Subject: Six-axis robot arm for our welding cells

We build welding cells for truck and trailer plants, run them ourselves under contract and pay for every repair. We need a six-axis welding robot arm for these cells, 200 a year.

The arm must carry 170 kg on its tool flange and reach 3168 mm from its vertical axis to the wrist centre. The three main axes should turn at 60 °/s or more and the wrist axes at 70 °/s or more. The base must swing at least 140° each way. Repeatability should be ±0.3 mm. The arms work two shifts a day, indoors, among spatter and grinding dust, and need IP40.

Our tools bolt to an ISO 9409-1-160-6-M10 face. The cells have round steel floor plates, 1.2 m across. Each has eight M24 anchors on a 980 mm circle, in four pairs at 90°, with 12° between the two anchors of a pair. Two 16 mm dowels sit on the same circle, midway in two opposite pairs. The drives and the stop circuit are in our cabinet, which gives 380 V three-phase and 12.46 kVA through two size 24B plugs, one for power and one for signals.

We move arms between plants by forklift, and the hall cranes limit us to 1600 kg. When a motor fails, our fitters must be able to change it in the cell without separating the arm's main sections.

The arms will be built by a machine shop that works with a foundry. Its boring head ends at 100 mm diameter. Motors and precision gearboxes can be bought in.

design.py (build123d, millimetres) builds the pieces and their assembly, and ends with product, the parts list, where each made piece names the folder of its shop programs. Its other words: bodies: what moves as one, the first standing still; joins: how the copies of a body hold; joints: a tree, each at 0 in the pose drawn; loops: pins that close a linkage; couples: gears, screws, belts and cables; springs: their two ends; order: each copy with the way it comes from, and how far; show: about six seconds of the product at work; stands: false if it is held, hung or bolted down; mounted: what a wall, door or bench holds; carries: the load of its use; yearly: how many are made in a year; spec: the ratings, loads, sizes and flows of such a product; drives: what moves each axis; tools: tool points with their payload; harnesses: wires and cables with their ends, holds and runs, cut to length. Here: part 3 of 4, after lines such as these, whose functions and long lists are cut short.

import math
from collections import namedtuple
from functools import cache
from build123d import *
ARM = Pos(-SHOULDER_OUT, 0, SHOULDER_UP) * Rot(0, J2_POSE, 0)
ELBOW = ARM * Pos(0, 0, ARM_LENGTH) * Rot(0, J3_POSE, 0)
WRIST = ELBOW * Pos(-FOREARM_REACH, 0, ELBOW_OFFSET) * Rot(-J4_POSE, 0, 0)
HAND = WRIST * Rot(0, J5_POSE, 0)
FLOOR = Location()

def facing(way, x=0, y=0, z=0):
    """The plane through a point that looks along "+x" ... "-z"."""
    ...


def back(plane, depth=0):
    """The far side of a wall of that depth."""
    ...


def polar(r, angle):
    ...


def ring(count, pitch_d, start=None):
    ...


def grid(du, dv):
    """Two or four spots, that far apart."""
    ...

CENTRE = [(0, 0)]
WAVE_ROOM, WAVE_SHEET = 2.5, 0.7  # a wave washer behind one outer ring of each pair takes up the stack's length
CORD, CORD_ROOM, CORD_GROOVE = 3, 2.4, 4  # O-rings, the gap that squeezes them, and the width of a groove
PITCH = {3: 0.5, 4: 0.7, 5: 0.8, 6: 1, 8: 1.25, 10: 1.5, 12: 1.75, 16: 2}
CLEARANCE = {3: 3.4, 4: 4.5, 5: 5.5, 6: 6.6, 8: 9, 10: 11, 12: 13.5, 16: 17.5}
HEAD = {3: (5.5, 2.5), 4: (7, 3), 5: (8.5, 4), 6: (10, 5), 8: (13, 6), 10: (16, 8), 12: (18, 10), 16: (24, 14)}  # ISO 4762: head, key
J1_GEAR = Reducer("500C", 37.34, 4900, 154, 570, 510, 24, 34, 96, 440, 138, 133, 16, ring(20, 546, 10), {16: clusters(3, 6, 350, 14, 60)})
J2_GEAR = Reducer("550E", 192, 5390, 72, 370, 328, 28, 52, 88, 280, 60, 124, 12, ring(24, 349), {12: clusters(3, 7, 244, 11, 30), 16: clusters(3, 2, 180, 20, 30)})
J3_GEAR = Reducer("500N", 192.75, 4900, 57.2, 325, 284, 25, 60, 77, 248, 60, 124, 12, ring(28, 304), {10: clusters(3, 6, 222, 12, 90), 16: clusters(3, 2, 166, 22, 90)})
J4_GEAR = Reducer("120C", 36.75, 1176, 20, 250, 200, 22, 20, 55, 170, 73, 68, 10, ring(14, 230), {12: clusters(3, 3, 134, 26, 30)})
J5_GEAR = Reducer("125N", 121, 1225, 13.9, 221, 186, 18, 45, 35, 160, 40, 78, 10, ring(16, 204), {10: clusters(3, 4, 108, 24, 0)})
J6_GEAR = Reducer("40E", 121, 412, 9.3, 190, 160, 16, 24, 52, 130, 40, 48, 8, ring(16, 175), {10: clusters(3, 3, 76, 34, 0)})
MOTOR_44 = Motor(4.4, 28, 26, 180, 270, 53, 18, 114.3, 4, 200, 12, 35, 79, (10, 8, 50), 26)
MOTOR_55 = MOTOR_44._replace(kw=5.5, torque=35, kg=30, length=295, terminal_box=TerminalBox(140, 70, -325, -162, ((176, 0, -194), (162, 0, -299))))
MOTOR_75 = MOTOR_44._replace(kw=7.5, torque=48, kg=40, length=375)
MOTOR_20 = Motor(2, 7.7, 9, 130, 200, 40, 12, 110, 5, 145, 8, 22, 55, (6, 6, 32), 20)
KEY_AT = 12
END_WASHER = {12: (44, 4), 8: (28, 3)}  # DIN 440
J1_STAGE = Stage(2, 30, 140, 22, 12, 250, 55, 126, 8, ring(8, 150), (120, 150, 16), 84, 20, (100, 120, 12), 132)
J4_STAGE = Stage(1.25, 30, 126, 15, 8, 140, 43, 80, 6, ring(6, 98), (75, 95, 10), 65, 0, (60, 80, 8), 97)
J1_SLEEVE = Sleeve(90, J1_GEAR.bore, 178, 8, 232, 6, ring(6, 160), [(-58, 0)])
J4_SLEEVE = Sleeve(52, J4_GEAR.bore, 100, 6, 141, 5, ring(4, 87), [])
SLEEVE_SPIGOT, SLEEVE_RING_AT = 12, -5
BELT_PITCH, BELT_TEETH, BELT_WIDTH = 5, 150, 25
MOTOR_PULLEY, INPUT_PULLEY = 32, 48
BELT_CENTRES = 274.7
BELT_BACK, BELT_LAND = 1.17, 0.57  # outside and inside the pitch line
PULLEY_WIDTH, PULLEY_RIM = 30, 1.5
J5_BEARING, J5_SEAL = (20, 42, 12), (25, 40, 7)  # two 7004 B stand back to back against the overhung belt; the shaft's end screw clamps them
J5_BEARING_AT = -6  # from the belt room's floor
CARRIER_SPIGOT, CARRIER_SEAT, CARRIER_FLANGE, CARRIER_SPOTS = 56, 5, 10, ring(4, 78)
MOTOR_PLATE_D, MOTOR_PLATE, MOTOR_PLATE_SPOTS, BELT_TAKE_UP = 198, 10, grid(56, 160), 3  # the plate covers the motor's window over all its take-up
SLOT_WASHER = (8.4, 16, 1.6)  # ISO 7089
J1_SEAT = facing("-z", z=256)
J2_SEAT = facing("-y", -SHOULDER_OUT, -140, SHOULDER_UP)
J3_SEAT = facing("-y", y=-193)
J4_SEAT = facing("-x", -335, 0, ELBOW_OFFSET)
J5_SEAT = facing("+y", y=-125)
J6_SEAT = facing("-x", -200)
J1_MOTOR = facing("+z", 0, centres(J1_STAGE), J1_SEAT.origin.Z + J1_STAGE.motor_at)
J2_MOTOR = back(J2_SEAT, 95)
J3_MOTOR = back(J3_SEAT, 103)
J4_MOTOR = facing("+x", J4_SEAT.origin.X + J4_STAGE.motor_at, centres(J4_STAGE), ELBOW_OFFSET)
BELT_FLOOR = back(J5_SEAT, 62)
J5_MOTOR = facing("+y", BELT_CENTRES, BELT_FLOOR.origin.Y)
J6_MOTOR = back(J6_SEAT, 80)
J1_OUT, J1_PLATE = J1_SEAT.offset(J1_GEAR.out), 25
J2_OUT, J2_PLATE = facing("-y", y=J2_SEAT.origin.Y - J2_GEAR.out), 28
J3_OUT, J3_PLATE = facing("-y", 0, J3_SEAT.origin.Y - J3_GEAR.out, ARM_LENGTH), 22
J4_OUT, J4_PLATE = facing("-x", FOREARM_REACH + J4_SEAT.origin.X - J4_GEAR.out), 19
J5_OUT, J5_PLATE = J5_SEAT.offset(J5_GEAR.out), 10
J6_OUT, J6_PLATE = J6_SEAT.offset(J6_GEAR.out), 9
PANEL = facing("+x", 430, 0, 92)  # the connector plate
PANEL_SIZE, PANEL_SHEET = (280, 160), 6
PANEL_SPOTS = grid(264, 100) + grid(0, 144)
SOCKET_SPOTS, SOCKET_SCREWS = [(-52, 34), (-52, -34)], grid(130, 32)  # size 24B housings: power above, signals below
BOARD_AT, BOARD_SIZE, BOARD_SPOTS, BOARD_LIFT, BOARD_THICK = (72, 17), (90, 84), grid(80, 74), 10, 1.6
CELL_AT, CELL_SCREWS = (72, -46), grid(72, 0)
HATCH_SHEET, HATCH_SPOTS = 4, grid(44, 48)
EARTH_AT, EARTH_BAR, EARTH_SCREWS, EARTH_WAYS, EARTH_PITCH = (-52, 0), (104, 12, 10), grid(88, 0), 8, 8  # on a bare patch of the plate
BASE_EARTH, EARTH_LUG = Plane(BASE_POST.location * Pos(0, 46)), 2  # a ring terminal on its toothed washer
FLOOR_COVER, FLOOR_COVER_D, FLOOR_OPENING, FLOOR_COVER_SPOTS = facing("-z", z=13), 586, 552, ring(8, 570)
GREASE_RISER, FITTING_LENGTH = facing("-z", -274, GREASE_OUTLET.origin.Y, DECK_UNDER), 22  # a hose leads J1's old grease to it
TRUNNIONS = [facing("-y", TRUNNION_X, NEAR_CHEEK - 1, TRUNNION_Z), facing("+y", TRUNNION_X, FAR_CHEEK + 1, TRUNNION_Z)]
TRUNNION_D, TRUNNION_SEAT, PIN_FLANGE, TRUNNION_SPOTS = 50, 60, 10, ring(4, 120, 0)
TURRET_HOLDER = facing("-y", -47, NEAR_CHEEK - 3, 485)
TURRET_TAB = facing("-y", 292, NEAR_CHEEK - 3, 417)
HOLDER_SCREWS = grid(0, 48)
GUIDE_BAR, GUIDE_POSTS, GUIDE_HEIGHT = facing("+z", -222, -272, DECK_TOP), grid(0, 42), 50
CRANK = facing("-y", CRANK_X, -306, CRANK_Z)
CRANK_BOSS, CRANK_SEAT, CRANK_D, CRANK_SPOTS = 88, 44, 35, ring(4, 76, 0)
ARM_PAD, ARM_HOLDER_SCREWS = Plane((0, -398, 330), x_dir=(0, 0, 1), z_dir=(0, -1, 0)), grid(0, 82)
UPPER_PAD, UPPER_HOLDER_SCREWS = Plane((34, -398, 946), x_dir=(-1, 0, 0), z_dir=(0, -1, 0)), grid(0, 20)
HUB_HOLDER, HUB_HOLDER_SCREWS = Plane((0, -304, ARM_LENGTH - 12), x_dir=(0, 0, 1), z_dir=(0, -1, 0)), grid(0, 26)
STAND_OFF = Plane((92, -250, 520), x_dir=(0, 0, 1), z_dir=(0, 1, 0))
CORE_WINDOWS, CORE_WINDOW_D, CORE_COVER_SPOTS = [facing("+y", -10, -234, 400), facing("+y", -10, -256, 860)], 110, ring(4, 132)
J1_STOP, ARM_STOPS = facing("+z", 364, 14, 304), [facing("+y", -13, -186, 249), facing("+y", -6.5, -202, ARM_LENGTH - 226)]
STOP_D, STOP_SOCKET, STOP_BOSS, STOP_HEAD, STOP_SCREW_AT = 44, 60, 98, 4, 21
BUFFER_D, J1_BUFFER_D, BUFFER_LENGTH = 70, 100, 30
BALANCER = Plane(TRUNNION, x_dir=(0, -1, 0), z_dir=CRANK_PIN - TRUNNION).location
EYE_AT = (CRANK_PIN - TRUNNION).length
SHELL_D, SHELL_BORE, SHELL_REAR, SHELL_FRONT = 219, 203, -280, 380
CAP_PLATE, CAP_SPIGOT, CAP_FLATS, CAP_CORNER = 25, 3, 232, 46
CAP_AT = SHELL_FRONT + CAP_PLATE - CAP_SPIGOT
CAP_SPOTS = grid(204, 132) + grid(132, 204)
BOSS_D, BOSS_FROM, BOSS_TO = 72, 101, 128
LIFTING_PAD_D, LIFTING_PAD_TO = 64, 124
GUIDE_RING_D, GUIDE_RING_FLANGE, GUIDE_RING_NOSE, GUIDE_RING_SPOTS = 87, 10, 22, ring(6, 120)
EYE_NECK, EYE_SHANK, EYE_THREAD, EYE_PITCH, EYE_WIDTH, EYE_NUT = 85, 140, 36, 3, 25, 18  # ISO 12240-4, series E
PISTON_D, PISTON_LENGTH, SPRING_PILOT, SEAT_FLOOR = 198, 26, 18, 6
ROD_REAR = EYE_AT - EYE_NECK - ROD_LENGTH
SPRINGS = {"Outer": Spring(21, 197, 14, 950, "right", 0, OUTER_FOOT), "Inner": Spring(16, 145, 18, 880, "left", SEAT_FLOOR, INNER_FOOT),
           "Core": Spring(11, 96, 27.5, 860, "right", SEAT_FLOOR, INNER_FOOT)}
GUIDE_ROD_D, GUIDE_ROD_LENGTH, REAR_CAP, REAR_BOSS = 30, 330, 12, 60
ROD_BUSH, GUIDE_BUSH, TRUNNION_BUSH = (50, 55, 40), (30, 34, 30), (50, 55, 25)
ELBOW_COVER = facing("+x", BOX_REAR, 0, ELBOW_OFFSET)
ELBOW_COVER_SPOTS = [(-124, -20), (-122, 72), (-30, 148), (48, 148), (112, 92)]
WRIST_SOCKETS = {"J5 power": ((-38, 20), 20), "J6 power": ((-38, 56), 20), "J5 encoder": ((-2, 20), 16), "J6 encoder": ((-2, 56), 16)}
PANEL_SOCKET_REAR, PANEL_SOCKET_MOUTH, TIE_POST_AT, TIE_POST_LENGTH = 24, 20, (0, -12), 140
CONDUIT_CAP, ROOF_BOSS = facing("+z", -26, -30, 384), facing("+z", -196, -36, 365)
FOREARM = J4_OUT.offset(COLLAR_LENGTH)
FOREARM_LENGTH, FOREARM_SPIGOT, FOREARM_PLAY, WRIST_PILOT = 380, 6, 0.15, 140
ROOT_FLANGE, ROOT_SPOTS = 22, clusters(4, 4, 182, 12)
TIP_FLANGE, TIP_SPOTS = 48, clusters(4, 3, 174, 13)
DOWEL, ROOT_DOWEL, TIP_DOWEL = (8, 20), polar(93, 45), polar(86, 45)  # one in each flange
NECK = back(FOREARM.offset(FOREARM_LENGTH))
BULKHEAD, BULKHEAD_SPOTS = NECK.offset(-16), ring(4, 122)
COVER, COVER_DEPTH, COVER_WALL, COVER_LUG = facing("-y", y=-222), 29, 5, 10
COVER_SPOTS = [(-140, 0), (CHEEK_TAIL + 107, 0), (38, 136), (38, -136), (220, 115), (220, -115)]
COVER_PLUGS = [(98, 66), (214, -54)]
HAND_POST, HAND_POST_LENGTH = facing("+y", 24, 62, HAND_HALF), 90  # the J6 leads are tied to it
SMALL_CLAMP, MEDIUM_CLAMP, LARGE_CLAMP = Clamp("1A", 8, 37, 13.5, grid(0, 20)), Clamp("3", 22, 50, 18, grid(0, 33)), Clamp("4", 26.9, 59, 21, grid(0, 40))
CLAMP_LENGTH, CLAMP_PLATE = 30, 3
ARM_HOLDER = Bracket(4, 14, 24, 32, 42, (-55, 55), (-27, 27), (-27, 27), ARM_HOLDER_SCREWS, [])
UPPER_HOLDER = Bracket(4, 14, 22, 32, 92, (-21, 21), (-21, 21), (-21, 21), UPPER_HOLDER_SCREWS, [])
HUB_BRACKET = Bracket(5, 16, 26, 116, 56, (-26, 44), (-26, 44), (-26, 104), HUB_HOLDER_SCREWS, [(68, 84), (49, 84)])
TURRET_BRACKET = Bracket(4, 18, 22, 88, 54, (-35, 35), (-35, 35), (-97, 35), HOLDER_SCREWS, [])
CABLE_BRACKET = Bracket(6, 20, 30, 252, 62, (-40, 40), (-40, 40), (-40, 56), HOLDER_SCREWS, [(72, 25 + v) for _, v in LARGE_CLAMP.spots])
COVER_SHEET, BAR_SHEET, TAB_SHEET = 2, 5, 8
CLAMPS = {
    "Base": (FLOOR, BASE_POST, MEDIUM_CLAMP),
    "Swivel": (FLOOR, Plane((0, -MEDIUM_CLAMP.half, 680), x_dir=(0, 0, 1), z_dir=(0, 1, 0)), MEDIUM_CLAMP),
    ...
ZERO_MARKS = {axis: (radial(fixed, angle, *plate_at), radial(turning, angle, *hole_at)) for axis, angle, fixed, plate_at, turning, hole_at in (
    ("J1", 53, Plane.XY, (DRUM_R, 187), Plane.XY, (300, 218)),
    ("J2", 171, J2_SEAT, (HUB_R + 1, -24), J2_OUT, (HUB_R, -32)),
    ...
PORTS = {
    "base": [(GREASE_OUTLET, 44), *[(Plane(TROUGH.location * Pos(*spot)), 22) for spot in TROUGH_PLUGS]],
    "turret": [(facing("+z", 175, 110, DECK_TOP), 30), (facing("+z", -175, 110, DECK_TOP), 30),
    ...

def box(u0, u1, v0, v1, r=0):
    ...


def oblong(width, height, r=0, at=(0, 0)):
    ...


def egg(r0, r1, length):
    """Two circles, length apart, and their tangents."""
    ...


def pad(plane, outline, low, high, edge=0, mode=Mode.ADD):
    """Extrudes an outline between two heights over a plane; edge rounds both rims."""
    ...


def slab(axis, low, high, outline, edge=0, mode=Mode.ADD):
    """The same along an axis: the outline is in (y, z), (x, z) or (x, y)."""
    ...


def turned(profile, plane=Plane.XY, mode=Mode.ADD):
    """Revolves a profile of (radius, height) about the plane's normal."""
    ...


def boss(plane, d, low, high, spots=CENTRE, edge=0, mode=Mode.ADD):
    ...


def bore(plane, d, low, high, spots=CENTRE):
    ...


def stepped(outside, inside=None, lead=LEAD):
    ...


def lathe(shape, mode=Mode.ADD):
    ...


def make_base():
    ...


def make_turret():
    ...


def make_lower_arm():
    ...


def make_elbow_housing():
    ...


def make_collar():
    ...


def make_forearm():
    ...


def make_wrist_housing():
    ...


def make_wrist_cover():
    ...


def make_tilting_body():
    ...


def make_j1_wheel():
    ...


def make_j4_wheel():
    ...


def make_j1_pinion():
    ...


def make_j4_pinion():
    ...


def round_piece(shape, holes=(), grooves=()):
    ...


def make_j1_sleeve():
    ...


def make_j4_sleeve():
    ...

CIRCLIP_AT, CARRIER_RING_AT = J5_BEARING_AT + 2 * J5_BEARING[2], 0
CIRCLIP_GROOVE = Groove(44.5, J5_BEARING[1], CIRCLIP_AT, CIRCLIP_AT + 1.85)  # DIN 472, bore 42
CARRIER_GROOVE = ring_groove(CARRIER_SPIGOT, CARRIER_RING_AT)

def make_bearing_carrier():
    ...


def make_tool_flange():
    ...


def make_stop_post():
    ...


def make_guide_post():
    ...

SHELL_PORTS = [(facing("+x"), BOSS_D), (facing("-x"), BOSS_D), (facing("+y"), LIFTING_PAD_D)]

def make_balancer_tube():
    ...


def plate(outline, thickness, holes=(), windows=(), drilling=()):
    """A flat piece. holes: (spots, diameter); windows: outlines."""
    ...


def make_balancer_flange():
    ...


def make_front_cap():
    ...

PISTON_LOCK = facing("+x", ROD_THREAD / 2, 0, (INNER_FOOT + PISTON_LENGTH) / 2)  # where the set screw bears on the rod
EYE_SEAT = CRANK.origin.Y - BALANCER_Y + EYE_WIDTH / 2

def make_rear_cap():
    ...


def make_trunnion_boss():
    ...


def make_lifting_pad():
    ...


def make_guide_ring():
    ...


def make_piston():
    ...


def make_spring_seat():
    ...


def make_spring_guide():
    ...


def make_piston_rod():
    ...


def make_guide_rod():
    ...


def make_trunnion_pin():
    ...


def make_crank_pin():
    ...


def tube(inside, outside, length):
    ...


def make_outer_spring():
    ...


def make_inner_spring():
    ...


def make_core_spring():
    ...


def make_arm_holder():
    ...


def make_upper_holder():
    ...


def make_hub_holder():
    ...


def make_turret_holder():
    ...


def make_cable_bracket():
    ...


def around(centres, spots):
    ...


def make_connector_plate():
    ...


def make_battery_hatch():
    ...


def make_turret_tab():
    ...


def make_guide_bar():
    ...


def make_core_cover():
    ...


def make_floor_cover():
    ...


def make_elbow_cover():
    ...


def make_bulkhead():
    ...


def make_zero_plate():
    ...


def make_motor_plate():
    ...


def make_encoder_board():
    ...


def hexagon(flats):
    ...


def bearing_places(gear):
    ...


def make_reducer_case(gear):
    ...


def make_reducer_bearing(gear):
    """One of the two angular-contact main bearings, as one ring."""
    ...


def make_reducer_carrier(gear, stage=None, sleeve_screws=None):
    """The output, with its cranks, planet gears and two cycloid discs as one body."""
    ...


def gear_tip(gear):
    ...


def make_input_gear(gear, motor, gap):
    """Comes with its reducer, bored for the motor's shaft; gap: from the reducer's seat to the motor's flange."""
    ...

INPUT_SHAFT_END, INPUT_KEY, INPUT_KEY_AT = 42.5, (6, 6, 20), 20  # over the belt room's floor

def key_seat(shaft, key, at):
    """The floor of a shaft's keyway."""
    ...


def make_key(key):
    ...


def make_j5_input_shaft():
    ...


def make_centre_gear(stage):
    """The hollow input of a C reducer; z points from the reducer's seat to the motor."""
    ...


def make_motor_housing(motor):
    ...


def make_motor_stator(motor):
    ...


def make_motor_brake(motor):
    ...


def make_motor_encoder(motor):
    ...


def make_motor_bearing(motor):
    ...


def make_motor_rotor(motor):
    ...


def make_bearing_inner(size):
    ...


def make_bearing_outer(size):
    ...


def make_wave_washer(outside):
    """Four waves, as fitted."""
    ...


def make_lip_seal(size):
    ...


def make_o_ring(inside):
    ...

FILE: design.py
def make_circlip():
    with BuildPart() as clip:
        boss(Plane.XY, CIRCLIP_GROOVE.floor, 0, 1.75)
        bore(Plane.XY, 38, 0, 2, [(0.8, 0)])
        boss(Plane.XY, 5.6, 0, 1.75, around([(18.4, 0)], grid(0, 12)))
        bore(Plane.XY, 2.5, 0, 2, around([(18.4, 0)], grid(0, 12)))
        pad(Plane.XY, box(0, 30, -3.5, 3.5), 0, 2, mode=Mode.SUBTRACT)
    return clip.part


def make_bush(size):
    return tube(size[0] + 0.06, size[1] + 0.08, size[2])  # sold oversize for an H7 seat


def pitch_radius(teeth):
    return teeth * BELT_PITCH / (2 * math.pi)


PULLEY_AT, SET_SCREW_AT = 24, 18  # over the belt room's floor


def pulley(teeth, hub, hub_from, shaft):
    r = pitch_radius(teeth) - BELT_LAND
    groove = [(0, -1.8), (-2.2, -1.1), (-2.2, 1.1), (0, 1.8)]
    pad(Plane.XY, [polar(r + depth, 360 * k / teeth + math.degrees(side / r)) for k in range(teeth) for depth, side in groove], PULLEY_AT, PULLEY_AT + PULLEY_WIDTH)
    boss(Plane.XY, hub, hub_from, PULLEY_AT)
    bore(Plane.XY, shaft, 0, 60)
    pad(Plane.XY, box(0, shaft / 2 + 2.8, -3, 3), 0, 60, mode=Mode.SUBTRACT)


def make_motor_pulley():
    with BuildPart() as part:
        for z in (PULLEY_AT, PULLEY_AT + PULLEY_WIDTH - PULLEY_RIM):  # only this pulley has rims, so that the belt slides off the other
            boss(Plane.XY, round(2 * pitch_radius(MOTOR_PULLEY) + 6), z, z + PULLEY_RIM)
        pulley(MOTOR_PULLEY, 42, 12, MOTOR_20.shaft)
        bore(facing("+x", z=SET_SCREW_AT), 5, 12, 22)
    return part.part


def make_input_pulley():
    with BuildPart() as part:
        pulley(INPUT_PULLEY, 26.4, CIRCLIP_AT, J5_BEARING[0])
        bore(Plane.XY, 34, INPUT_SHAFT_END + 0.5, 60)
    return part.part


def make_belt():
    """Its back and cords, round both pulleys; the teeth are left out."""
    with BuildPart() as belt:
        for out, mode in ((BELT_BACK, Mode.ADD), (-BELT_LAND, Mode.SUBTRACT)):
            pad(Plane.XY, egg(pitch_radius(INPUT_PULLEY) + out, pitch_radius(MOTOR_PULLEY) + out, BELT_CENTRES), -BELT_WIDTH / 2, BELT_WIDTH / 2, mode=mode)
    return belt.part


def make_rod_end():
    with BuildPart() as eye:
        boss(facing("+x"), 82, -10.5, 10.5)
        boss(Plane.XY, EYE_THREAD, -EYE_SHANK, -50)
        slab("x", -10.5, 10.5, [(-14, -52), (14, -52), (30, -27), (-30, -27)])
        Sphere(23.55, mode=Mode.SUBTRACT)
    return eye.part


def make_rod_end_ball():
    with BuildPart() as ball:
        Sphere(23.5)
        turned(box(CRANK_D / 2, 30, -EYE_WIDTH / 2, EYE_WIDTH / 2), mode=Mode.INTERSECT)
    return ball.part


def make_nut(m, flats, height):
    with BuildPart() as nut:
        pad(Plane.XY, hexagon(flats), 0, height)
        bore(Plane.XY, m, 0, height)
    return nut.part


@cache
def make_screw(m, length):
    """ISO 4762."""
    head, key = HEAD[m]
    with BuildPart() as screw:
        turned([(0, -length), (m / 2 - 0.5, -length), (m / 2, 0.5 - length), (m / 2, 0), (head / 2, 0), (head / 2, 0.9 * m), (head / 2 - 0.1 * m, m), (0, m)])
        pad(Plane.XY, hexagon(key), 0.45 * m, m, mode=Mode.SUBTRACT)
    return screw.part


def make_grub(m, length, key):
    """A set screw, or a plug without its taper."""
    with BuildPart() as plug:
        boss(Plane.XY, m, -length, 0)
        pad(Plane.XY, hexagon(key), -length / 2, 0, mode=Mode.SUBTRACT)
    return plug.part


def make_clamp_half(size):
    with BuildPart() as half:
        pad(Plane.XY, oblong(CLAMP_LENGTH, size.width, 5), 0, size.half)
        bore(facing("+x"), size.bore, -CLAMP_LENGTH, CLAMP_LENGTH)
        bore(Plane.XY, CLEARANCE[6], 0, size.half, size.spots)
    return half.part


def make_clamp_plate(size):
    return plate(oblong(CLAMP_LENGTH, size.width, 5), CLAMP_PLATE, [(size.spots, 7)])


def make_gland():
    with BuildPart() as gland:
        boss(Plane.XY, 25, -9, 0)
        pad(Plane.XY, hexagon(30), 0, 5)
        boss(Plane.XY, 27, 5, 28, edge=4)
        pad(Plane.XY, hexagon(30), 10, 21)
        bore(Plane.XY, 12, -9, 28)
    return gland.part


def make_panel_socket(m):
    """Goes through its panel from behind; z = 0 is the panel's inner face."""
    with BuildPart() as socket:
        lathe(stepped([-PANEL_SOCKET_REAR, m - 2, 0, m, 10, m - 4, PANEL_SOCKET_MOUTH], lead=0.5))
        pad(Plane.XY, hexagon(m + 4), -4, 0)
        bore(Plane.XY, 1.2, 12, PANEL_SOCKET_MOUTH, ring(6 if m == 20 else 8, m / 2.5))
    return socket.part


def make_tie_post():
    with BuildPart() as post:
        pad(Plane.XY, hexagon(10), -TIE_POST_LENGTH, 0)
        bore(Plane.XY, 6, -14, 0)
    return post.part


def make_hand_post():
    with BuildPart() as post:
        pad(Plane.XY, hexagon(10), 0, HAND_POST_LENGTH)
        boss(Plane.XY, 6, -10, 0)
    return post.part


def make_hose_fitting():
    with BuildPart() as fitting:
        lathe(stepped([-8, 10, 0, 13, FITTING_LENGTH], [-8, 6, FITTING_LENGTH], 0.4))
        pad(Plane.XY, hexagon(14), 0, 8)
        bore(Plane.XY, 6, 0, 8)
    return fitting.part


def make_dust_grommet():
    """Sits in the top of the J1 sleeve; the harness twists in its soft lip."""
    r, lip = J1_SLEEVE.bore / 2 + 0.2, MEDIUM_CLAMP.bore / 2 + 1
    with BuildPart() as grommet:
        turned([(r, -10), (r, 0), (r + 5, 0), (r + 5, 3), (lip, 3), (lip, 1.5), (r - 4, 1.5), (r - 4, -10)])
    return grommet.part


def make_dowel():
    return round_piece(stepped([0, *DOWEL]))


def make_conduit_fitting():
    with BuildPart() as fitting:
        boss(Plane.XY, 25, -11, 0)
        pad(Plane.XY, hexagon(52), 0, 8)
        boss(Plane.XY, 56, 8, 40, edge=4)
        bore(Plane.XY, 19, -11, 36)
    return fitting.part


INSERT_DEPTH = 14


def make_socket():
    """A size 24B bulkhead housing with its insert and latch."""
    with BuildPart() as socket:
        pad(Plane.XY, oblong(140, 43, 4), 0, 5)
        pad(Plane.XY, oblong(117, 40, 5), 5, 29)
        pad(Plane.XY, oblong(111, 35, 3), 12, 29, mode=Mode.SUBTRACT)
        pad(Plane.XY, oblong(104, 32, 2), -INSERT_DEPTH, 26)
        bore(Plane.XY, 3, 16, 26, [(8 * i - 44, 7 * j - 10.5) for i in range(12) for j in range(4)])
        for side in (-1, 1):
            slab("x", *sorted((side * 58, side * 60)), [(-8, 12, 4), (8, 12, 4), (20, 52, 5), (8, 56, 5)])
        boss(facing("+x", 0, 13, 48), 9, -59, 59)
        bore(Plane.XY, CLEARANCE[4], 0, 5, SOCKET_SCREWS)
    return socket.part


CELL = (14.5, 50.5)  # ER14505
CELL_SPOTS = [(-8, 9.25), (8, 9.25)]


def make_cell_holder():
    with BuildPart() as holder:
        pad(Plane.XY, oblong(82, 12, 5), 0, 2)
        pad(Plane.XY, oblong(57, 33, 2), 0, 11)
        bore(facing("+x"), CELL[0], -CELL[1] / 2, CELL[1] / 2, CELL_SPOTS)
        bore(Plane.XY, CLEARANCE[3], 0, 2, CELL_SCREWS)
    return holder.part


def make_cell():
    with BuildPart() as cell:
        boss(facing("+x"), CELL[0], -CELL[1] / 2, CELL[1] / 2)
    return cell.part


def make_earth_bar():
    length, width, height = EARTH_BAR
    ways = [(EARTH_PITCH * (k - (EARTH_WAYS - 1) / 2), 0) for k in range(EARTH_WAYS)]
    with BuildPart() as earth_bar:
        pad(Plane.XY, oblong(length, width), 0, height)
        boss(facing("+y", 0, width / 2, height / 2), 6, 0, 3, ways)
        bore(Plane.XY, 5, 1, height, ways)
        bore(Plane.XY, CLEARANCE[6], 0, height, EARTH_SCREWS)
    return earth_bar.part


def make_standoff():
    with BuildPart() as standoff:
        boss(Plane.XY, 3, -4, 0)
        pad(Plane.XY, hexagon(5.5), 0, BOARD_LIFT)
        bore(Plane.XY, 3, 3, BOARD_LIFT)
    return standoff.part


# ================================================================ places
ORIGIN = Location()
FLIP = Rot(180, 0, 0)


def up(z):
    return Pos(0, 0, z)


# Each drive: its units, the places of the reducer's case, of its carrier and of the motor, and the links on both sides
Drive = namedtuple("Drive", "gear motor case carrier shaft case_link carrier_link")
DRIVES = {
    "J1": Drive(J1_GEAR, MOTOR_44, J1_SEAT.location, J1_SEAT.location, back(J1_MOTOR).location * Rot(0, 0, 180), "turret", "base"),
    "J2": Drive(J2_GEAR, MOTOR_75, J2_SEAT.location, ARM * J2_OUT.offset(-J2_GEAR.out).location, back(J2_MOTOR).location, "turret", "arm"),
    "J3": Drive(J3_GEAR, MOTOR_55, ELBOW * J3_SEAT.location, ARM * J3_OUT.offset(-J3_GEAR.out).location, ELBOW * back(J3_MOTOR).location * Rot(0, 0, -90), "elbow", "arm"),
    "J4": Drive(J4_GEAR, MOTOR_20, ELBOW * J4_SEAT.location, WRIST * J4_OUT.offset(-J4_GEAR.out).location, ELBOW * back(J4_MOTOR).location, "elbow", "forearm"),
    "J5": Drive(J5_GEAR, MOTOR_20, WRIST * J5_SEAT.location, HAND * J5_SEAT.location, WRIST * back(J5_MOTOR).location, "forearm", "hand"),
    "J6": Drive(J6_GEAR, MOTOR_20, HAND * J6_SEAT.location, HAND * J6_SEAT.location, HAND * back(J6_MOTOR).location, "hand", "flange"),
}
J1, J2, J3, J4, J5, J6 = DRIVES.values()
J1_CENTRE, J4_CENTRE = J1.case * FLIP, J4.case * FLIP * Rot(0, 0, 90)
BELT = WRIST * BELT_FLOOR.location
PANEL_OUT = PANEL.offset(PANEL_SHEET).location
BOARD = PANEL.location * Pos(*BOARD_AT, -BOARD_LIFT) * FLIP
HATCH = PANEL_OUT * Pos(*CELL_AT)
CELLS = HATCH * FLIP
EARTH = PANEL.location * Pos(*EARTH_AT) * FLIP
CRANK_END = ARM * CRANK.location * up(EYE_SEAT - EYE_WIDTH) * FLIP
GLAND = WRIST * back(BULKHEAD).location
ELBOW_PANEL = ELBOW * ELBOW_COVER.location
DOWELS = [WRIST * FOREARM.location * Pos(*spot, z - DOWEL[1] / 2) for spot, z in ((ROOT_DOWEL, 0), (TIP_DOWEL, FOREARM_LENGTH))]
STOPS = [*(ARM * plane.location for plane in ARM_STOPS), J1_STOP.location]
HOSE_FITTINGS = [J1.carrier * Pos(*J1_SLEEVE.outlets[0], J1_GEAR.out + J1_SLEEVE.flange), GREASE_RISER.location]
ZERO_PLATES = [link * plane.location for link, (plane, _) in zip((FLOOR, FLOOR, ELBOW, ELBOW, WRIST, HAND), ZERO_MARKS.values())]
LINKS = {"base": FLOOR, "turret": FLOOR, "arm": ARM, "elbow": ELBOW, "wrist": WRIST, "hand": HAND}
PLUGS = {link: [LINKS[link] * plane.location for plane, _ in ports] for link, ports in PORTS.items()}
PLUGS["cover"] = [WRIST * COVER.location * Pos(u, v, COVER_DEPTH) for u, v in COVER_PLUGS]
CLAMP_AT = {name: link * plane.location * up(size.half) for name, (link, plane, size) in CLAMPS.items()}
CLAMP_LINK = dict(zip(CLAMPS, ("base", "turret", "turret", "arm", "elbow", "forearm")))
ARM_CLAMPS = [name for name in CLAMPS if name != "Wrist"]

# Every set of screws: link, thread, length, and the places of the heads. All are class 12.9 and, but for the earth screws, set with thread locker.
# In iron and steel they take their full torque. In the wrist's A356-T6 they take that of class 8.8, and those that carry the payload go 2.7 diameters deep.
Screws = namedtuple("Screws", "link m length places")


def screws(link, m, length, places, spots=CENTRE, height=0):
    return Screws(link, m, length, [place * Pos(u, v, height) for place in (places if isinstance(places, list) else [places]) for u, v in spots])


def stock_length(grip, m):
    """The shortest standard length that goes 1.5 diameters into the thread."""
    return 5 * math.ceil((grip + 1.5 * m) / 5)


SCREWS = {}

for (axis, drive), thickness in zip(DRIVES.items(), (J1_PLATE, J2_PLATE, J3_PLATE, J4_PLATE, J5_PLATE, J6_PLATE)):
    unit, servo = drive.gear, drive.motor
    SCREWS[axis + " case screw"] = screws(drive.case_link, unit.case_m, 45 if axis == "J5" else stock_length(unit.flange, unit.case_m), drive.case, unit.case_spots, unit.flange)
    SCREWS[axis + " motor screw"] = screws(drive.case_link, servo.m, 20 if axis == "J5" else {12: 35, 8: 25}[servo.m], drive.shaft * FLIP, ring(4, servo.bolt_d), servo.flange)
    for kind, (size, circle) in zip((" carrier screw", " carrier bolt"), unit.carrier_screws.items()):
        SCREWS[axis + kind] = screws(drive.carrier_link, size, stock_length(thickness, size), drive.carrier, circle, unit.out + thickness)
for clamp, at in CLAMP_AT.items():
    block = CLAMPS[clamp][2]
    stack = 2 * block.half + CLAMP_PLATE
    SCREWS[clamp + " clamp screw"] = screws(CLAMP_LINK[clamp], 6, stock_length(stack, 6), at, block.spots, stack - block.half)
SCREWS |= {
    "J1 wheel screw": screws("J1 centre gear", 8, 25, J1_CENTRE, J1_STAGE.spots, J1_STAGE.seat + J1_STAGE.web),
    "J4 wheel screw": screws("J4 centre gear", 6, 16, J4_CENTRE, J4_STAGE.spots, J4_STAGE.seat + J4_STAGE.web),
    "J1 sleeve screw": screws("base", 6, 20, J1.carrier, J1_SLEEVE.spots, J1_GEAR.out + J1_SLEEVE.flange),
    "J4 sleeve screw": screws("forearm", 5, 16, J4.carrier, J4_SLEEVE.spots, J4_GEAR.out + J4_SLEEVE.flange),
    "J1 shaft screw": screws("J1 rotor", 12, 30, J1.shaft, height=MOTOR_44.shaft_length + 0.5 + END_WASHER[12][1]),
    "J2 shaft screw": screws("J2 rotor", 12, 110, J2.case, height=gear_tip(J2_GEAR)),
    "J3 shaft screw": screws("J3 rotor", 12, 110, J3.case, height=gear_tip(J3_GEAR)),
    "J4 shaft screw": screws("J4 rotor", 8, 20, J4.shaft, height=MOTOR_20.shaft_length + 0.5 + END_WASHER[8][1]),
    "J5 shaft screw": screws("J5 input", 8, 20, BELT, height=INPUT_SHAFT_END + 0.5 + END_WASHER[8][1]),
    "J6 shaft screw": screws("J6 rotor", 8, 80, J6.case, height=gear_tip(J6_GEAR)),
    "Forearm screw": screws("forearm", 10, 40, WRIST * FOREARM.location, ROOT_SPOTS, ROOT_FLANGE),
    "Wrist screw": screws("forearm", 10, 75, WRIST * NECK.location, TIP_SPOTS, TIP_FLANGE),
    "Bearing carrier screw": screws("forearm", 6, 20, BELT, CARRIER_SPOTS, CARRIER_SEAT + CARRIER_FLANGE),
    "Motor plate screw": screws("forearm", 8, 30, J5.shaft, MOTOR_PLATE_SPOTS, MOTOR_PLATE + SLOT_WASHER[2]),
    "Wrist cover screw": screws("forearm", 5, 20, WRIST * COVER.location, COVER_SPOTS, COVER_LUG),
    "Bulkhead screw": screws("forearm", 5, 12, WRIST * BULKHEAD.location, BULKHEAD_SPOTS, COVER_SHEET),
    "Elbow cover screw": screws("elbow", 5, 12, ELBOW * ELBOW_COVER.location, ELBOW_COVER_SPOTS, COVER_SHEET),
    "Core cover screw": screws("arm", 5, 12, [ARM * p.location for p in CORE_WINDOWS], CORE_COVER_SPOTS, COVER_SHEET),
    "Tie post screw": screws("elbow", 6, 12, ELBOW_PANEL, [TIE_POST_AT], COVER_SHEET),
    "Floor cover screw": screws("base", 5, 10, FLOOR_COVER.location, FLOOR_COVER_SPOTS, COVER_SHEET),
    "Arm holder screw": screws("arm", 8, 16, ARM * ARM_PAD.location, ARM_HOLDER_SCREWS, ARM_HOLDER.t),
    "Upper holder screw": screws("arm", 8, 16, ARM * UPPER_PAD.location, UPPER_HOLDER_SCREWS, UPPER_HOLDER.t),
    "Dress pack screw": screws("arm", 6, 8, ARM * HUB_HOLDER.location, HUB_BRACKET.top_holes, HUB_BRACKET.rise),
    "Hub holder screw": screws("arm", 8, 16, ARM * HUB_HOLDER.location, HUB_HOLDER_SCREWS, HUB_BRACKET.t),
    "Cable bracket screw": screws("arm", 8, 16, ARM * STAND_OFF.location, HOLDER_SCREWS, CABLE_BRACKET.t),
    "Stop screw": screws("arm", 12, 100, STOPS[:2], height=STOP_SCREW_AT),
    "J1 stop screw": screws("base", 12, 100, STOPS[2], height=STOP_SCREW_AT),
    "Crank pin screw": screws("arm", 8, 25, ARM * CRANK.location, CRANK_SPOTS, PIN_FLANGE),
    "Crank end screw": screws("arm", 12, 30, CRANK_END, height=END_WASHER[12][1]),
    "Trunnion screw": screws("turret", 10, 25, [p.location for p in TRUNNIONS], TRUNNION_SPOTS, PIN_FLANGE),
    "Turret holder screw": screws("turret", 8, 16, TURRET_HOLDER.location, HOLDER_SCREWS, TURRET_BRACKET.t),
    "Tab screw": screws("turret", 8, 20, TURRET_TAB.location, HOLDER_SCREWS, TAB_SHEET),
    "Guide bar screw": screws("turret", 8, 70, GUIDE_BAR.location, GUIDE_POSTS, GUIDE_HEIGHT + BAR_SHEET),
    "Cap screw": screws("balancer", 10, 45, BALANCER, CAP_SPOTS, CAP_AT + CAP_PLATE),
    "Guide ring screw": screws("balancer", 8, 25, BALANCER, GUIDE_RING_SPOTS, CAP_AT + CAP_PLATE + GUIDE_RING_FLANGE),
    "Guide rod screw": screws("balancer", 12, 35, BALANCER * up(SHELL_REAR - REAR_CAP) * FLIP),
    "Lifting pad screw": screws("balancer", 10, 16, BALANCER * facing("+y", y=LIFTING_PAD_TO).location),
    "Plate screw": screws("base", 6, 16, PANEL_OUT, PANEL_SPOTS),
    "Socket screw": screws("base", 4, 10, PANEL_OUT, around(SOCKET_SPOTS, SOCKET_SCREWS), 5),
    "Board screw": screws("base", 3, 6, BOARD, BOARD_SPOTS, BOARD_THICK),
    "Cell holder screw": screws("base", 3, 6, CELLS, CELL_SCREWS, 2),
    "Hatch screw": screws("base", 4, 8, HATCH, HATCH_SPOTS, HATCH_SHEET),
    "Earth screw": screws("base", 6, 16, EARTH, EARTH_SCREWS, EARTH_BAR[2]),
    "Base earth screw": screws("base", 6, 12, BASE_EARTH.location, height=EARTH_LUG),
}


@cache
def placed_screws(name):
    group = SCREWS[name]
    return [place * make_screw(group.m, group.length) for place in group.places]


def motor_bearings(drive):
    return [drive.shaft * up(z) * make_motor_bearing(drive.motor) for z in (-18, 3 - drive.motor.length)]


def main_bearings(drive):
    return [drive.case * up(z) * make_reducer_bearing(drive.gear) for z in bearing_places(drive.gear)]


def output_seal(drive):
    return drive.case * up(drive.gear.out - 8) * FLIP * make_lip_seal((drive.gear.hub - 1.6, drive.gear.hub + 16, 8))


def case_ring_d(unit):
    return round(unit.pilot) - 2 * CORD


def case_ring(drive):
    return drive.case * up(-drive.gear.rear - CORD_ROOM / 2) * make_o_ring(case_ring_d(drive.gear))


def carrier_ring(drive):
    """On the carrier's face, or round the sleeve in a hollow reducer's bore."""
    gear = drive.gear
    return drive.carrier * up(gear.out + (CORD_ROOM / 2 if gear.ring > gear.bore else SLEEVE_RING_AT)) * make_o_ring(gear.ring)


def motor_ring(drive):
    return drive.shaft * up(drive.motor.spigot + CORD_ROOM / 2) * make_o_ring(case_ring_d(drive.motor))


def stage_bearings(stage):
    return -stage.carrier_bearing_at - stage.bearing[2], stage.bearing_at


def seal_floor(stage):
    return stage.bearing_at + stage.bearing[2] + WAVE_ROOM + stage.seal[2] + 2


def wave_washer(centre, stage):
    return centre * up(stage.bearing_at + stage.bearing[2]) * make_wave_washer(stage.bearing[1])


def wrist_sockets(thread_d):
    return [ELBOW_PANEL * Pos(*spot) for spot, m in WRIST_SOCKETS.values() if m == thread_d]


def motor_key(drive):
    return drive.shaft * key_seat(drive.motor.shaft, drive.motor.key, KEY_AT).location * make_key(drive.motor.key)


def input_gear(drive):
    gap = round((drive.case.position - drive.shaft.position).length)
    return drive.shaft * up(gap) * make_input_gear(drive.gear, drive.motor, gap)


def clamp_halves(name):
    return [CLAMP_AT[name] * side * make_clamp_half(CLAMPS[name][2]) for side in (FLIP, ORIGIN)]


def clamp_plate(name):
    return CLAMP_AT[name] * up(CLAMPS[name][2].half) * make_clamp_plate(CLAMPS[name][2])


if __name__ == "__main__":
    plug = make_grub(10, 8, 5)
    large_washer, small_washer = (tube(CLEARANCE[m], *END_WASHER[m]) for m in (12, 8))
    assembly = Compound(children=[
        FLOOR * make_base(),  # Base-1
        FLOOR * make_turret(),  # Turret-1
        ARM * make_lower_arm(),  # Lower arm-1
        ELBOW * make_elbow_housing(),  # Elbow housing-1
        WRIST * J4_OUT.location * make_collar(),  # Collar-1
        WRIST * FOREARM.location * make_forearm(),  # Forearm-1
        WRIST * make_wrist_housing(),  # Wrist housing-1
        WRIST * COVER.location * make_wrist_cover(),  # Wrist cover-1
        HAND * make_tilting_body(),  # Tilting body-1
        HAND * J6_OUT.location * make_tool_flange(),  # Tool flange-1

        J1.case * make_reducer_case(J1_GEAR),  # J1 reducer case-1
        J1.carrier * make_reducer_carrier(J1_GEAR, J1_STAGE, J1_SLEEVE),  # J1 reducer carrier-1
        *main_bearings(J1),  # J1 main bearing
        output_seal(J1),  # J1 output seal-1
        case_ring(J1),  # J1 case ring-1
        carrier_ring(J1),  # J1 carrier ring-1
        J1.shaft * make_motor_housing(J1.motor),  # J1 motor-1
        J1.shaft * make_motor_stator(J1.motor),  # J1 stator-1
        J1.shaft * make_motor_rotor(J1.motor),  # J1 rotor-1
        J1.shaft * make_motor_brake(J1.motor),  # J1 brake-1
        J1.shaft * make_motor_encoder(J1.motor),  # J1 encoder-1
        *motor_bearings(J1),  # J1 motor bearing
        motor_key(J1),  # J1 key-1
        motor_ring(J1),  # J1 motor ring-1

        J2.case * make_reducer_case(J2_GEAR),  # J2 reducer case-1
        J2.carrier * make_reducer_carrier(J2_GEAR),  # J2 reducer carrier-1
        *main_bearings(J2),  # J2 main bearing
        output_seal(J2),  # J2 output seal-1
        case_ring(J2),  # J2 case ring-1
        carrier_ring(J2),  # J2 carrier ring-1
        J2.shaft * make_motor_housing(J2.motor),  # J2 motor-1
        J2.shaft * make_motor_stator(J2.motor),  # J2 stator-1
        J2.shaft * make_motor_rotor(J2.motor),  # J2 rotor-1
        J2.shaft * make_motor_brake(J2.motor),  # J2 brake-1
        J2.shaft * make_motor_encoder(J2.motor),  # J2 encoder-1
        *motor_bearings(J2),  # J2 motor bearing
        motor_key(J2),  # J2 key-1
        motor_ring(J2),  # J2 motor ring-1

        J3.case * make_reducer_case(J3_GEAR),  # J3 reducer case-1
        J3.carrier * make_reducer_carrier(J3_GEAR),  # J3 reducer carrier-1
        *main_bearings(J3),  # J3 main bearing
        output_seal(J3),  # J3 output seal-1
        case_ring(J3),  # J3 case ring-1
        carrier_ring(J3),  # J3 carrier ring-1
        J3.shaft * make_motor_housing(J3.motor),  # J3 motor-1
        J3.shaft * make_motor_stator(J3.motor),  # J3 stator-1
        J3.shaft * make_motor_rotor(J3.motor),  # J3 rotor-1
        J3.shaft * make_motor_brake(J3.motor),  # J3 brake-1
        J3.shaft * make_motor_encoder(J3.motor),  # J3 encoder-1
        *motor_bearings(J3),  # J3 motor bearing
        motor_key(J3),  # J3 key-1
        motor_ring(J3),  # J3 motor ring-1

        J4.case * make_reducer_case(J4_GEAR),  # J4 reducer case-1
        J4.carrier * make_reducer_carrier(J4_GEAR, J4_STAGE, J4_SLEEVE),  # J4 reducer carrier-1
        *main_bearings(J4),  # J4 main bearing
        output_seal(J4),  # J4 output seal-1
        case_ring(J4),  # J4 case ring-1
        carrier_ring(J4),  # J4 carrier ring-1
        J4.shaft * make_motor_housing(J4.motor),  # J4 motor-1
        J4.shaft * make_motor_stator(J4.motor),  # J4 stator-1
        J4.shaft * make_motor_rotor(J4.motor),  # J4 rotor-1
        J4.shaft * make_motor_brake(J4.motor),  # J4 brake-1
        J4.shaft * make_motor_encoder(J4.motor),  # J4 encoder-1
        *motor_bearings(J4),  # J4 motor bearing
        motor_key(J4),  # J4 key-1
        motor_ring(J4),  # J4 motor ring-1

        J5.case * make_reducer_case(J5_GEAR),  # J5 reducer case-1
        J5.carrier * make_reducer_carrier(J5_GEAR),  # J5 reducer carrier-1
        *main_bearings(J5),  # J5 main bearing
        output_seal(J5),  # J5 output seal-1
        case_ring(J5),  # J5 case ring-1
        carrier_ring(J5),  # J5 carrier ring-1
        J5.shaft * make_motor_housing(J5.motor),  # J5 motor-1
        J5.shaft * make_motor_stator(J5.motor),  # J5 stator-1
        J5.shaft * make_motor_rotor(J5.motor),  # J5 rotor-1
        J5.shaft * make_motor_brake(J5.motor),  # J5 brake-1
        J5.shaft * make_motor_encoder(J5.motor),  # J5 encoder-1
        *motor_bearings(J5),  # J5 motor bearing
        motor_key(J5),  # J5 key-1

        J6.case * make_reducer_case(J6_GEAR),  # J6 reducer case-1
        J6.carrier * make_reducer_carrier(J6_GEAR),  # J6 reducer carrier-1
        *main_bearings(J6),  # J6 main bearing
        output_seal(J6),  # J6 output seal-1
        case_ring(J6),  # J6 case ring-1
        carrier_ring(J6),  # J6 carrier ring-1
        J6.shaft * make_motor_housing(J6.motor),  # J6 motor-1
        J6.shaft * make_motor_stator(J6.motor),  # J6 stator-1
        J6.shaft * make_motor_rotor(J6.motor),  # J6 rotor-1
        J6.shaft * make_motor_brake(J6.motor),  # J6 brake-1
        J6.shaft * make_motor_encoder(J6.motor),  # J6 encoder-1
        *motor_bearings(J6),  # J6 motor bearing
        motor_key(J6),  # J6 key-1
        motor_ring(J6),  # J6 motor ring-1

        J1_CENTRE * make_centre_gear(J1_STAGE),  # J1 input gear-1
        input_gear(J2),  # J2 input gear-1
        input_gear(J3),  # J3 input gear-1
        J4_CENTRE * make_centre_gear(J4_STAGE),  # J4 input gear-1
        BELT * make_j5_input_shaft(),  # J5 input gear-1
        input_gear(J6),  # J6 input gear-1

        J1_CENTRE * up(J1_STAGE.seat) * make_j1_wheel(),  # J1 wheel-1
        J1.shaft * make_j1_pinion(),  # J1 pinion-1
        J1.shaft * up(J1.motor.shaft_length + 0.5) * large_washer,  # J1 end washer-1
        J1.carrier * up(J1_GEAR.out) * make_j1_sleeve(),  # J1 sleeve-1
        *[J1_CENTRE * up(z) * make_bearing_inner(J1_STAGE.bearing) for z in stage_bearings(J1_STAGE)],  # J1 bearing inner
        *[J1_CENTRE * up(z) * make_bearing_outer(J1_STAGE.bearing) for z in stage_bearings(J1_STAGE)],  # J1 bearing outer
        J1_CENTRE * up(seal_floor(J1_STAGE)) * FLIP * make_lip_seal(J1_STAGE.seal),  # J1 sleeve seal-1
        wave_washer(J1_CENTRE, J1_STAGE),  # J1 wave washer-1
        J1.carrier * up(J1_GEAR.out - J1_SLEEVE.length) * FLIP * make_dust_grommet(),  # Dust grommet-1
        *[place * make_hose_fitting() for place in HOSE_FITTINGS],  # Hose fitting

        J4_CENTRE * up(J4_STAGE.seat) * make_j4_wheel(),  # J4 wheel-1
        J4.shaft * make_j4_pinion(),  # J4 pinion-1
        J4.shaft * up(J4.motor.shaft_length + 0.5) * small_washer,  # J4 end washer-1
        J4.carrier * up(J4_GEAR.out) * make_j4_sleeve(),  # J4 sleeve-1
        *[J4_CENTRE * up(z) * make_bearing_inner(J4_STAGE.bearing) for z in stage_bearings(J4_STAGE)],  # J4 bearing inner
        *[J4_CENTRE * up(z) * make_bearing_outer(J4_STAGE.bearing) for z in stage_bearings(J4_STAGE)],  # J4 bearing outer
        J4_CENTRE * up(seal_floor(J4_STAGE)) * FLIP * make_lip_seal(J4_STAGE.seal),  # J4 sleeve seal-1
        wave_washer(J4_CENTRE, J4_STAGE),  # J4 wave washer-1

        J5.shaft * make_motor_plate(),  # Motor plate-1
        *[J5.shaft * Pos(u, v, MOTOR_PLATE) * tube(*SLOT_WASHER) for u, v in MOTOR_PLATE_SPOTS],  # Slot washer
        J5.shaft * make_motor_pulley(),  # Motor pulley-1
        J5.shaft * facing("+x", 21.5, 0, SET_SCREW_AT).location * make_grub(5, 8, 2.5),  # Pulley set screw-1
        BELT * make_input_pulley(),  # Input pulley-1
        BELT * key_seat(J5_BEARING[0], INPUT_KEY, INPUT_KEY_AT).location * make_key(INPUT_KEY),  # Input key-1
        BELT * up(INPUT_SHAFT_END + 0.5) * small_washer,  # J5 end washer-1
        BELT * up(PULLEY_AT + PULLEY_WIDTH / 2) * make_belt(),  # Belt-1
        BELT * make_bearing_carrier(),  # Bearing carrier-1
        BELT * up(CARRIER_RING_AT) * make_o_ring(round(CARRIER_GROOVE.floor)),  # J5 input ring-1
        *[BELT * up(J5_BEARING_AT + k * J5_BEARING[2]) * make_bearing_inner(J5_BEARING) for k in (0, 1)],  # J5 bearing inner
        *[BELT * up(J5_BEARING_AT + k * J5_BEARING[2]) * make_bearing_outer(J5_BEARING) for k in (0, 1)],  # J5 bearing outer
        BELT * up(J5_BEARING_AT - 3) * FLIP * make_lip_seal(J5_SEAL),  # J5 input seal-1
        BELT * up(CIRCLIP_AT) * make_circlip(),  # Circlip-1

        BALANCER * make_balancer_tube(),  # Balancer tube-1
        BALANCER * up(SHELL_FRONT) * make_balancer_flange(),  # Balancer flange-1
        BALANCER * up(SHELL_REAR) * make_rear_cap(),  # Rear cap-1
        *[BALANCER * plane.location * make_trunnion_boss() for plane, _ in SHELL_PORTS[:2]],  # Trunnion boss
        *[BALANCER * plane.location * up(BOSS_TO - TRUNNION_BUSH[2]) * make_bush(TRUNNION_BUSH) for plane, _ in SHELL_PORTS[:2]],  # Trunnion bush
        BALANCER * SHELL_PORTS[2][0].location * make_lifting_pad(),  # Lifting pad-1
        BALANCER * up(SHELL_REAR) * make_guide_rod(),  # Guide rod-1
        BALANCER * up(CAP_AT) * make_front_cap(),  # Front cap-1
        BALANCER * up(CAP_AT + CAP_PLATE) * make_guide_ring(),  # Guide ring-1
        BALANCER * up(CAP_AT + CAP_PLATE + GUIDE_RING_NOSE - ROD_BUSH[2]) * make_bush(ROD_BUSH),  # Rod bush-1
        BALANCER * up(ROD_REAR) * make_piston(),  # Piston-1
        BALANCER * up(ROD_REAR) * make_piston_rod(),  # Piston rod-1
        BALANCER * up(ROD_REAR) * PISTON_LOCK.offset(12).location * make_grub(6, 12, 3),  # Piston set screw-1
        BALANCER * up(ROD_REAR) * make_bush(GUIDE_BUSH),  # Guide bush-1
        BALANCER * up(CAP_AT) * FLIP * make_outer_spring(),  # Outer spring-1
        BALANCER * up(CAP_AT - SEAT_FLOOR) * FLIP * make_inner_spring(),  # Inner spring-1
        BALANCER * up(CAP_AT - SEAT_FLOOR) * FLIP * make_core_spring(),  # Core spring-1
        BALANCER * up(CAP_AT) * FLIP * make_spring_seat(),  # Spring seat-1
        BALANCER * up(ROD_REAR) * make_spring_guide(),  # Spring guide-1
        BALANCER * up(EYE_AT - EYE_NECK) * make_nut(EYE_THREAD, 55, EYE_NUT),  # Rod nut-1
        BALANCER * up(EYE_AT) * make_rod_end(),  # Rod end-1
        BALANCER * facing("+x", z=EYE_AT).location * make_rod_end_ball(),  # Rod end ball-1
        *[plane.location * make_trunnion_pin() for plane in TRUNNIONS],  # Trunnion pin
        ARM * CRANK.location * make_crank_pin(),  # Crank pin-1
        CRANK_END * large_washer,  # Crank washer-1

        *[place * make_stop_post() for place in STOPS],  # Stop post
        *[place * tube(STOP_D - 1, BUFFER_D, BUFFER_LENGTH) for place in STOPS[:2]],  # Stop buffer
        STOPS[2] * tube(STOP_D - 1, J1_BUFFER_D, BUFFER_LENGTH),  # J1 buffer-1
        *[place * make_dowel() for place in DOWELS],  # Dowel
        ARM * ARM_PAD.location * make_arm_holder(),  # Arm holder-1
        ARM * UPPER_PAD.location * make_upper_holder(),  # Upper holder-1
        *[ARM * plane.location * make_core_cover() for plane in CORE_WINDOWS],  # Core cover
        ARM * HUB_HOLDER.location * make_hub_holder(),  # Hub holder-1
        ARM * STAND_OFF.location * make_cable_bracket(),  # Cable bracket-1
        TURRET_HOLDER.location * make_turret_holder(),  # Turret holder-1
        TURRET_TAB.location * make_turret_tab(),  # Turret tab-1
        *[place * make_zero_plate() for place in ZERO_PLATES],  # Zero plate
        *[GUIDE_BAR.location * Pos(*spot) * make_guide_post() for spot in GUIDE_POSTS],  # Guide post
        GUIDE_BAR.location * up(GUIDE_HEIGHT) * make_guide_bar(),  # Guide bar-1
        FLOOR_COVER.location * make_floor_cover(),  # Floor cover-1
        ELBOW_PANEL * make_elbow_cover(),  # Elbow cover-1
        ELBOW_PANEL * Pos(*TIE_POST_AT) * make_tie_post(),  # Tie post-1
        HAND * HAND_POST.location * make_hand_post(),  # Hand post-1
        *[place * make_panel_socket(20) for place in wrist_sockets(20)],  # Wrist power socket
        *[place * up(COVER_SHEET) * make_nut(20, 24, 4) for place in wrist_sockets(20)],  # Power socket nut
        *[place * make_panel_socket(16) for place in wrist_sockets(16)],  # Wrist signal socket
        *[place * up(COVER_SHEET) * make_nut(16, 19, 4) for place in wrist_sockets(16)],  # Signal socket nut
        ELBOW * CONDUIT_CAP.location * make_conduit_fitting(),  # Conduit fitting-1
        WRIST * BULKHEAD.location * make_bulkhead(),  # Bulkhead-1
        GLAND * make_gland(),  # Gland-1
        GLAND * up(-COVER_SHEET - 4) * make_nut(25, 30, 4),  # Gland nut-1
        *clamp_halves("Base"),  # Base clamp
        clamp_plate("Base"),  # Base clamp plate-1
        *clamp_halves("Swivel"),  # Swivel clamp
        clamp_plate("Swivel"),  # Swivel clamp plate-1
        *clamp_halves("Shoulder"),  # Shoulder clamp
        clamp_plate("Shoulder"),  # Shoulder clamp plate-1
        *clamp_halves("Arm"),  # Arm clamp
        clamp_plate("Arm"),  # Arm clamp plate-1
        *clamp_halves("Elbow"),  # Elbow clamp
        clamp_plate("Elbow"),  # Elbow clamp plate-1
        *clamp_halves("Wrist"),  # Wrist clamp
        clamp_plate("Wrist"),  # Wrist clamp plate-1
        *[place * plug for place in PLUGS["base"]],  # Base plug
        *[place * plug for place in PLUGS["turret"]],  # Turret plug
        *[place * plug for place in PLUGS["arm"]],  # Arm plug
        *[place * plug for place in PLUGS["elbow"]],  # Elbow plug
        *[place * plug for place in PLUGS["wrist"]],  # Wrist plug
        *[place * plug for place in PLUGS["hand"]],  # Hand plug
        *[place * plug for place in PLUGS["cover"]],  # Cover plug

        PANEL.location * make_connector_plate(),  # Connector plate-1
        PANEL_OUT * Pos(*SOCKET_SPOTS[0]) * make_socket(),  # Power socket-1
        PANEL_OUT * Pos(*SOCKET_SPOTS[1]) * make_socket(),  # Signal socket-1
        EARTH * make_earth_bar(),  # Earth bar-1
        BOARD * make_encoder_board(),  # Encoder board-1
        *[BOARD * Pos(u, v, -BOARD_LIFT) * make_standoff() for u, v in BOARD_SPOTS],  # Standoff
        HATCH * make_battery_hatch(),  # Battery hatch-1
        CELLS * make_cell_holder(),  # Cell holder-1
        *[CELLS * Pos(0, *spot) * make_cell() for spot in CELL_SPOTS],  # Cell

        *placed_screws("J1 case screw"),  # J1 case screw
        *placed_screws("J1 motor screw"),  # J1 motor screw
        *placed_screws("J1 carrier screw"),  # J1 carrier screw
        *placed_screws("J2 case screw"),  # J2 case screw
        *placed_screws("J2 motor screw"),  # J2 motor screw
        *placed_screws("J2 carrier screw"),  # J2 carrier screw
        *placed_screws("J2 carrier bolt"),  # J2 carrier bolt
        *placed_screws("J3 case screw"),  # J3 case screw
        *placed_screws("J3 motor screw"),  # J3 motor screw
        *placed_screws("J3 carrier screw"),  # J3 carrier screw
        *placed_screws("J3 carrier bolt"),  # J3 carrier bolt
        *placed_screws("J4 case screw"),  # J4 case screw
        *placed_screws("J4 motor screw"),  # J4 motor screw
        *placed_screws("J4 carrier screw"),  # J4 carrier screw
        *placed_screws("J5 case screw"),  # J5 case screw
        *placed_screws("J5 motor screw"),  # J5 motor screw
        *placed_screws("J5 carrier screw"),  # J5 carrier screw
        *placed_screws("J6 case screw"),  # J6 case screw
        *placed_screws("J6 motor screw"),  # J6 motor screw
        *placed_screws("J6 carrier screw"),  # J6 carrier screw
        *placed_screws("Base clamp screw"),  # Base clamp screw
        *placed_screws("Swivel clamp screw"),  # Swivel clamp screw
        *placed_screws("Shoulder clamp screw"),  # Shoulder clamp screw
        *placed_screws("Arm clamp screw"),  # Arm clamp screw
        *placed_screws("Elbow clamp screw"),  # Elbow clamp screw
        *placed_screws("Wrist clamp screw"),  # Wrist clamp screw
        *placed_screws("J1 wheel screw"),  # J1 wheel screw
        *placed_screws("J4 wheel screw"),  # J4 wheel screw
        *placed_screws("J1 sleeve screw"),  # J1 sleeve screw
        *placed_screws("J4 sleeve screw"),  # J4 sleeve screw
        *placed_screws("J1 shaft screw"),  # J1 shaft screw
        *placed_screws("J2 shaft screw"),  # J2 shaft screw
        *placed_screws("J3 shaft screw"),  # J3 shaft screw
        *placed_screws("J4 shaft screw"),  # J4 shaft screw
        *placed_screws("J5 shaft screw"),  # J5 shaft screw
        *placed_screws("J6 shaft screw"),  # J6 shaft screw
        *placed_screws("Forearm screw"),  # Forearm screw
        *placed_screws("Wrist screw"),  # Wrist screw
        *placed_screws("Bearing carrier screw"),  # Bearing carrier screw
        *placed_screws("Motor plate screw"),  # Motor plate screw
        *placed_screws("Wrist cover screw"),  # Wrist cover screw
        *placed_screws("Bulkhead screw"),  # Bulkhead screw
        *placed_screws("Elbow cover screw"),  # Elbow cover screw
        *placed_screws("Core cover screw"),  # Core cover screw
        *placed_screws("Arm holder screw"),  # Arm holder screw
        *placed_screws("Hub holder screw"),  # Hub holder screw
        *placed_screws("Cable bracket screw"),  # Cable bracket screw
        *placed_screws("Stop screw"),  # Stop screw
        *placed_screws("Crank pin screw"),  # Crank pin screw
        *placed_screws("Crank end screw"),  # Crank end screw
        *placed_screws("Trunnion screw"),  # Trunnion screw
        *placed_screws("Turret holder screw"),  # Turret holder screw
        *placed_screws("Tab screw"),  # Tab screw
        *placed_screws("Guide bar screw"),  # Guide bar screw
        *placed_screws("Cap screw"),  # Cap screw
        *placed_screws("Guide ring screw"),  # Guide ring screw
        *placed_screws("Guide rod screw"),  # Guide rod screw
        *placed_screws("Lifting pad screw"),  # Lifting pad screw
        *placed_screws("Plate screw"),  # Plate screw
        *placed_screws("Socket screw"),  # Socket screw
        *placed_screws("Board screw"),  # Board screw
        *placed_screws("Cell holder screw"),  # Cell holder screw
        *placed_screws("Earth screw"),  # Earth screw
        *placed_screws("Base earth screw"),  # Base earth screw
        *placed_screws("Hatch screw"),  # Hatch screw
        *placed_screws("Tie post screw"),  # Tie post screw
        *placed_screws("Floor cover screw"),  # Floor cover screw
        *placed_screws("Upper holder screw"),  # Upper holder screw
        *placed_screws("Dress pack screw"),  # Dress pack screw
        *placed_screws("J1 stop screw"),  # J1 stop screw
    ])


# ================================================================ product
RED, BLACK = "#e81c20 paint", "black paint"
IRON, ALLOY, SHEET, S355, C45, GEAR_STEEL, PIN_STEEL = ("ductile iron", "aluminium A356", "mild steel S235", "structural steel S355", "steel C45",
                                                        "case-hardening steel 16MnCr5", "alloy steel 42CrMo4")
ACETAL = "acetal (POM)"
MADE = {
    "Base": (IRON, BLACK), "Turret": (IRON, RED), "Lower arm": (IRON, RED), "Elbow housing": (IRON, RED), "Collar": (IRON, BLACK), "Forearm": (IRON, RED),
    "Wrist housing": (ALLOY, RED), "Wrist cover": (ALLOY, BLACK), "Tilting body": (IRON, RED), "Tool flange": (C45, "blackened steel"),
    "J1 wheel": (GEAR_STEEL, "steel"), "J1 pinion": (GEAR_STEEL, "steel"), "J4 wheel": (GEAR_STEEL, "steel"), "J4 pinion": (GEAR_STEEL, "steel"),
    "J1 sleeve": (IRON, "blackened steel"), "J4 sleeve": (IRON, "blackened steel"), "Bearing carrier": (C45, "blackened steel"), "Motor plate": (SHEET, "zinc steel"),
    "Balancer tube": (S355, BLACK), "Balancer flange": (S355, BLACK), "Rear cap": (S355, BLACK), "Trunnion boss": (S355, BLACK), "Lifting pad": (S355, BLACK),
    "Front cap": (S355, BLACK), "Guide ring": (C45, "blackened steel"), "Guide rod": ("hardened shaft steel", "steel"), "Piston": (C45, "blackened steel"),
    "Piston rod": (PIN_STEEL, "chrome"), "Spring seat": (C45, "blackened steel"), "Spring guide": (ACETAL, "white plastic"),
    **{name + " spring": ("spring steel", "blackened steel") for name in SPRINGS},
    "Trunnion pin": (PIN_STEEL, "blackened steel"), "Crank pin": (PIN_STEEL, "blackened steel"), "Stop post": (PIN_STEEL, "blackened steel"), "Guide post": (C45, "zinc steel"),
    **{name: (S355, BLACK) for name in ("Arm holder", "Upper holder", "Hub holder", "Turret holder", "Cable bracket", "Turret tab", "Guide bar")},
    **{name: (SHEET, BLACK) for name in ("Connector plate", "Battery hatch", "Floor cover")},
    **{name: (SHEET, RED) for name in ("Core cover", "Elbow cover")},
    "Bulkhead": (SHEET, "zinc steel"), "Zero plate": ("brass C260", "brass"), "Encoder board": ("FR4", "green plastic"),
}


def bought(name, material, finish, grams, **more):
    return {"bought": name, "material": material, "finish": finish, "grams": round(grams, 1), **more}


def o_ring(inside):
    return {"bought": f"ORING {round(inside)}x{CORD}", "material": "rubber NBR", "finish": "black rubber"}

def thread(d, start, end, pitch=None, male=False):
    return {"male": male, "d": d, "pitch": pitch or PITCH[d], "from": list(start), "to": list(end)}


def axial(d, z0, z1, pitch=None, male=False):
    return [thread(d, (0, 0, z0), (0, 0, z1), pitch, male)]


def point(place, x=0, y=0, z=0):
    return [round(v, 3) for v in (place * Pos(x, y, z)).position]


def way(place, x=0, y=0, z=0):
    return [round(v, 6) for v in ((place * Pos(x, y, z)).position - place.position).normalized()]


def copies(name, count=None):
    return [f"{name}-{k + 1}" for k in range(count or len(SCREWS[name].places))]


def first(*names):
    return [name + "-1" for name in names]


pieces = {name: {"folder": name.lower().replace(" ", "_"), "material": material, "finish": finish} for name, (material, finish) in MADE.items()}
pieces |= {name: {"bought": f"ISO4762 M{group.m}x{group.length}", "finish": "zinc steel"} for name, group in SCREWS.items()}
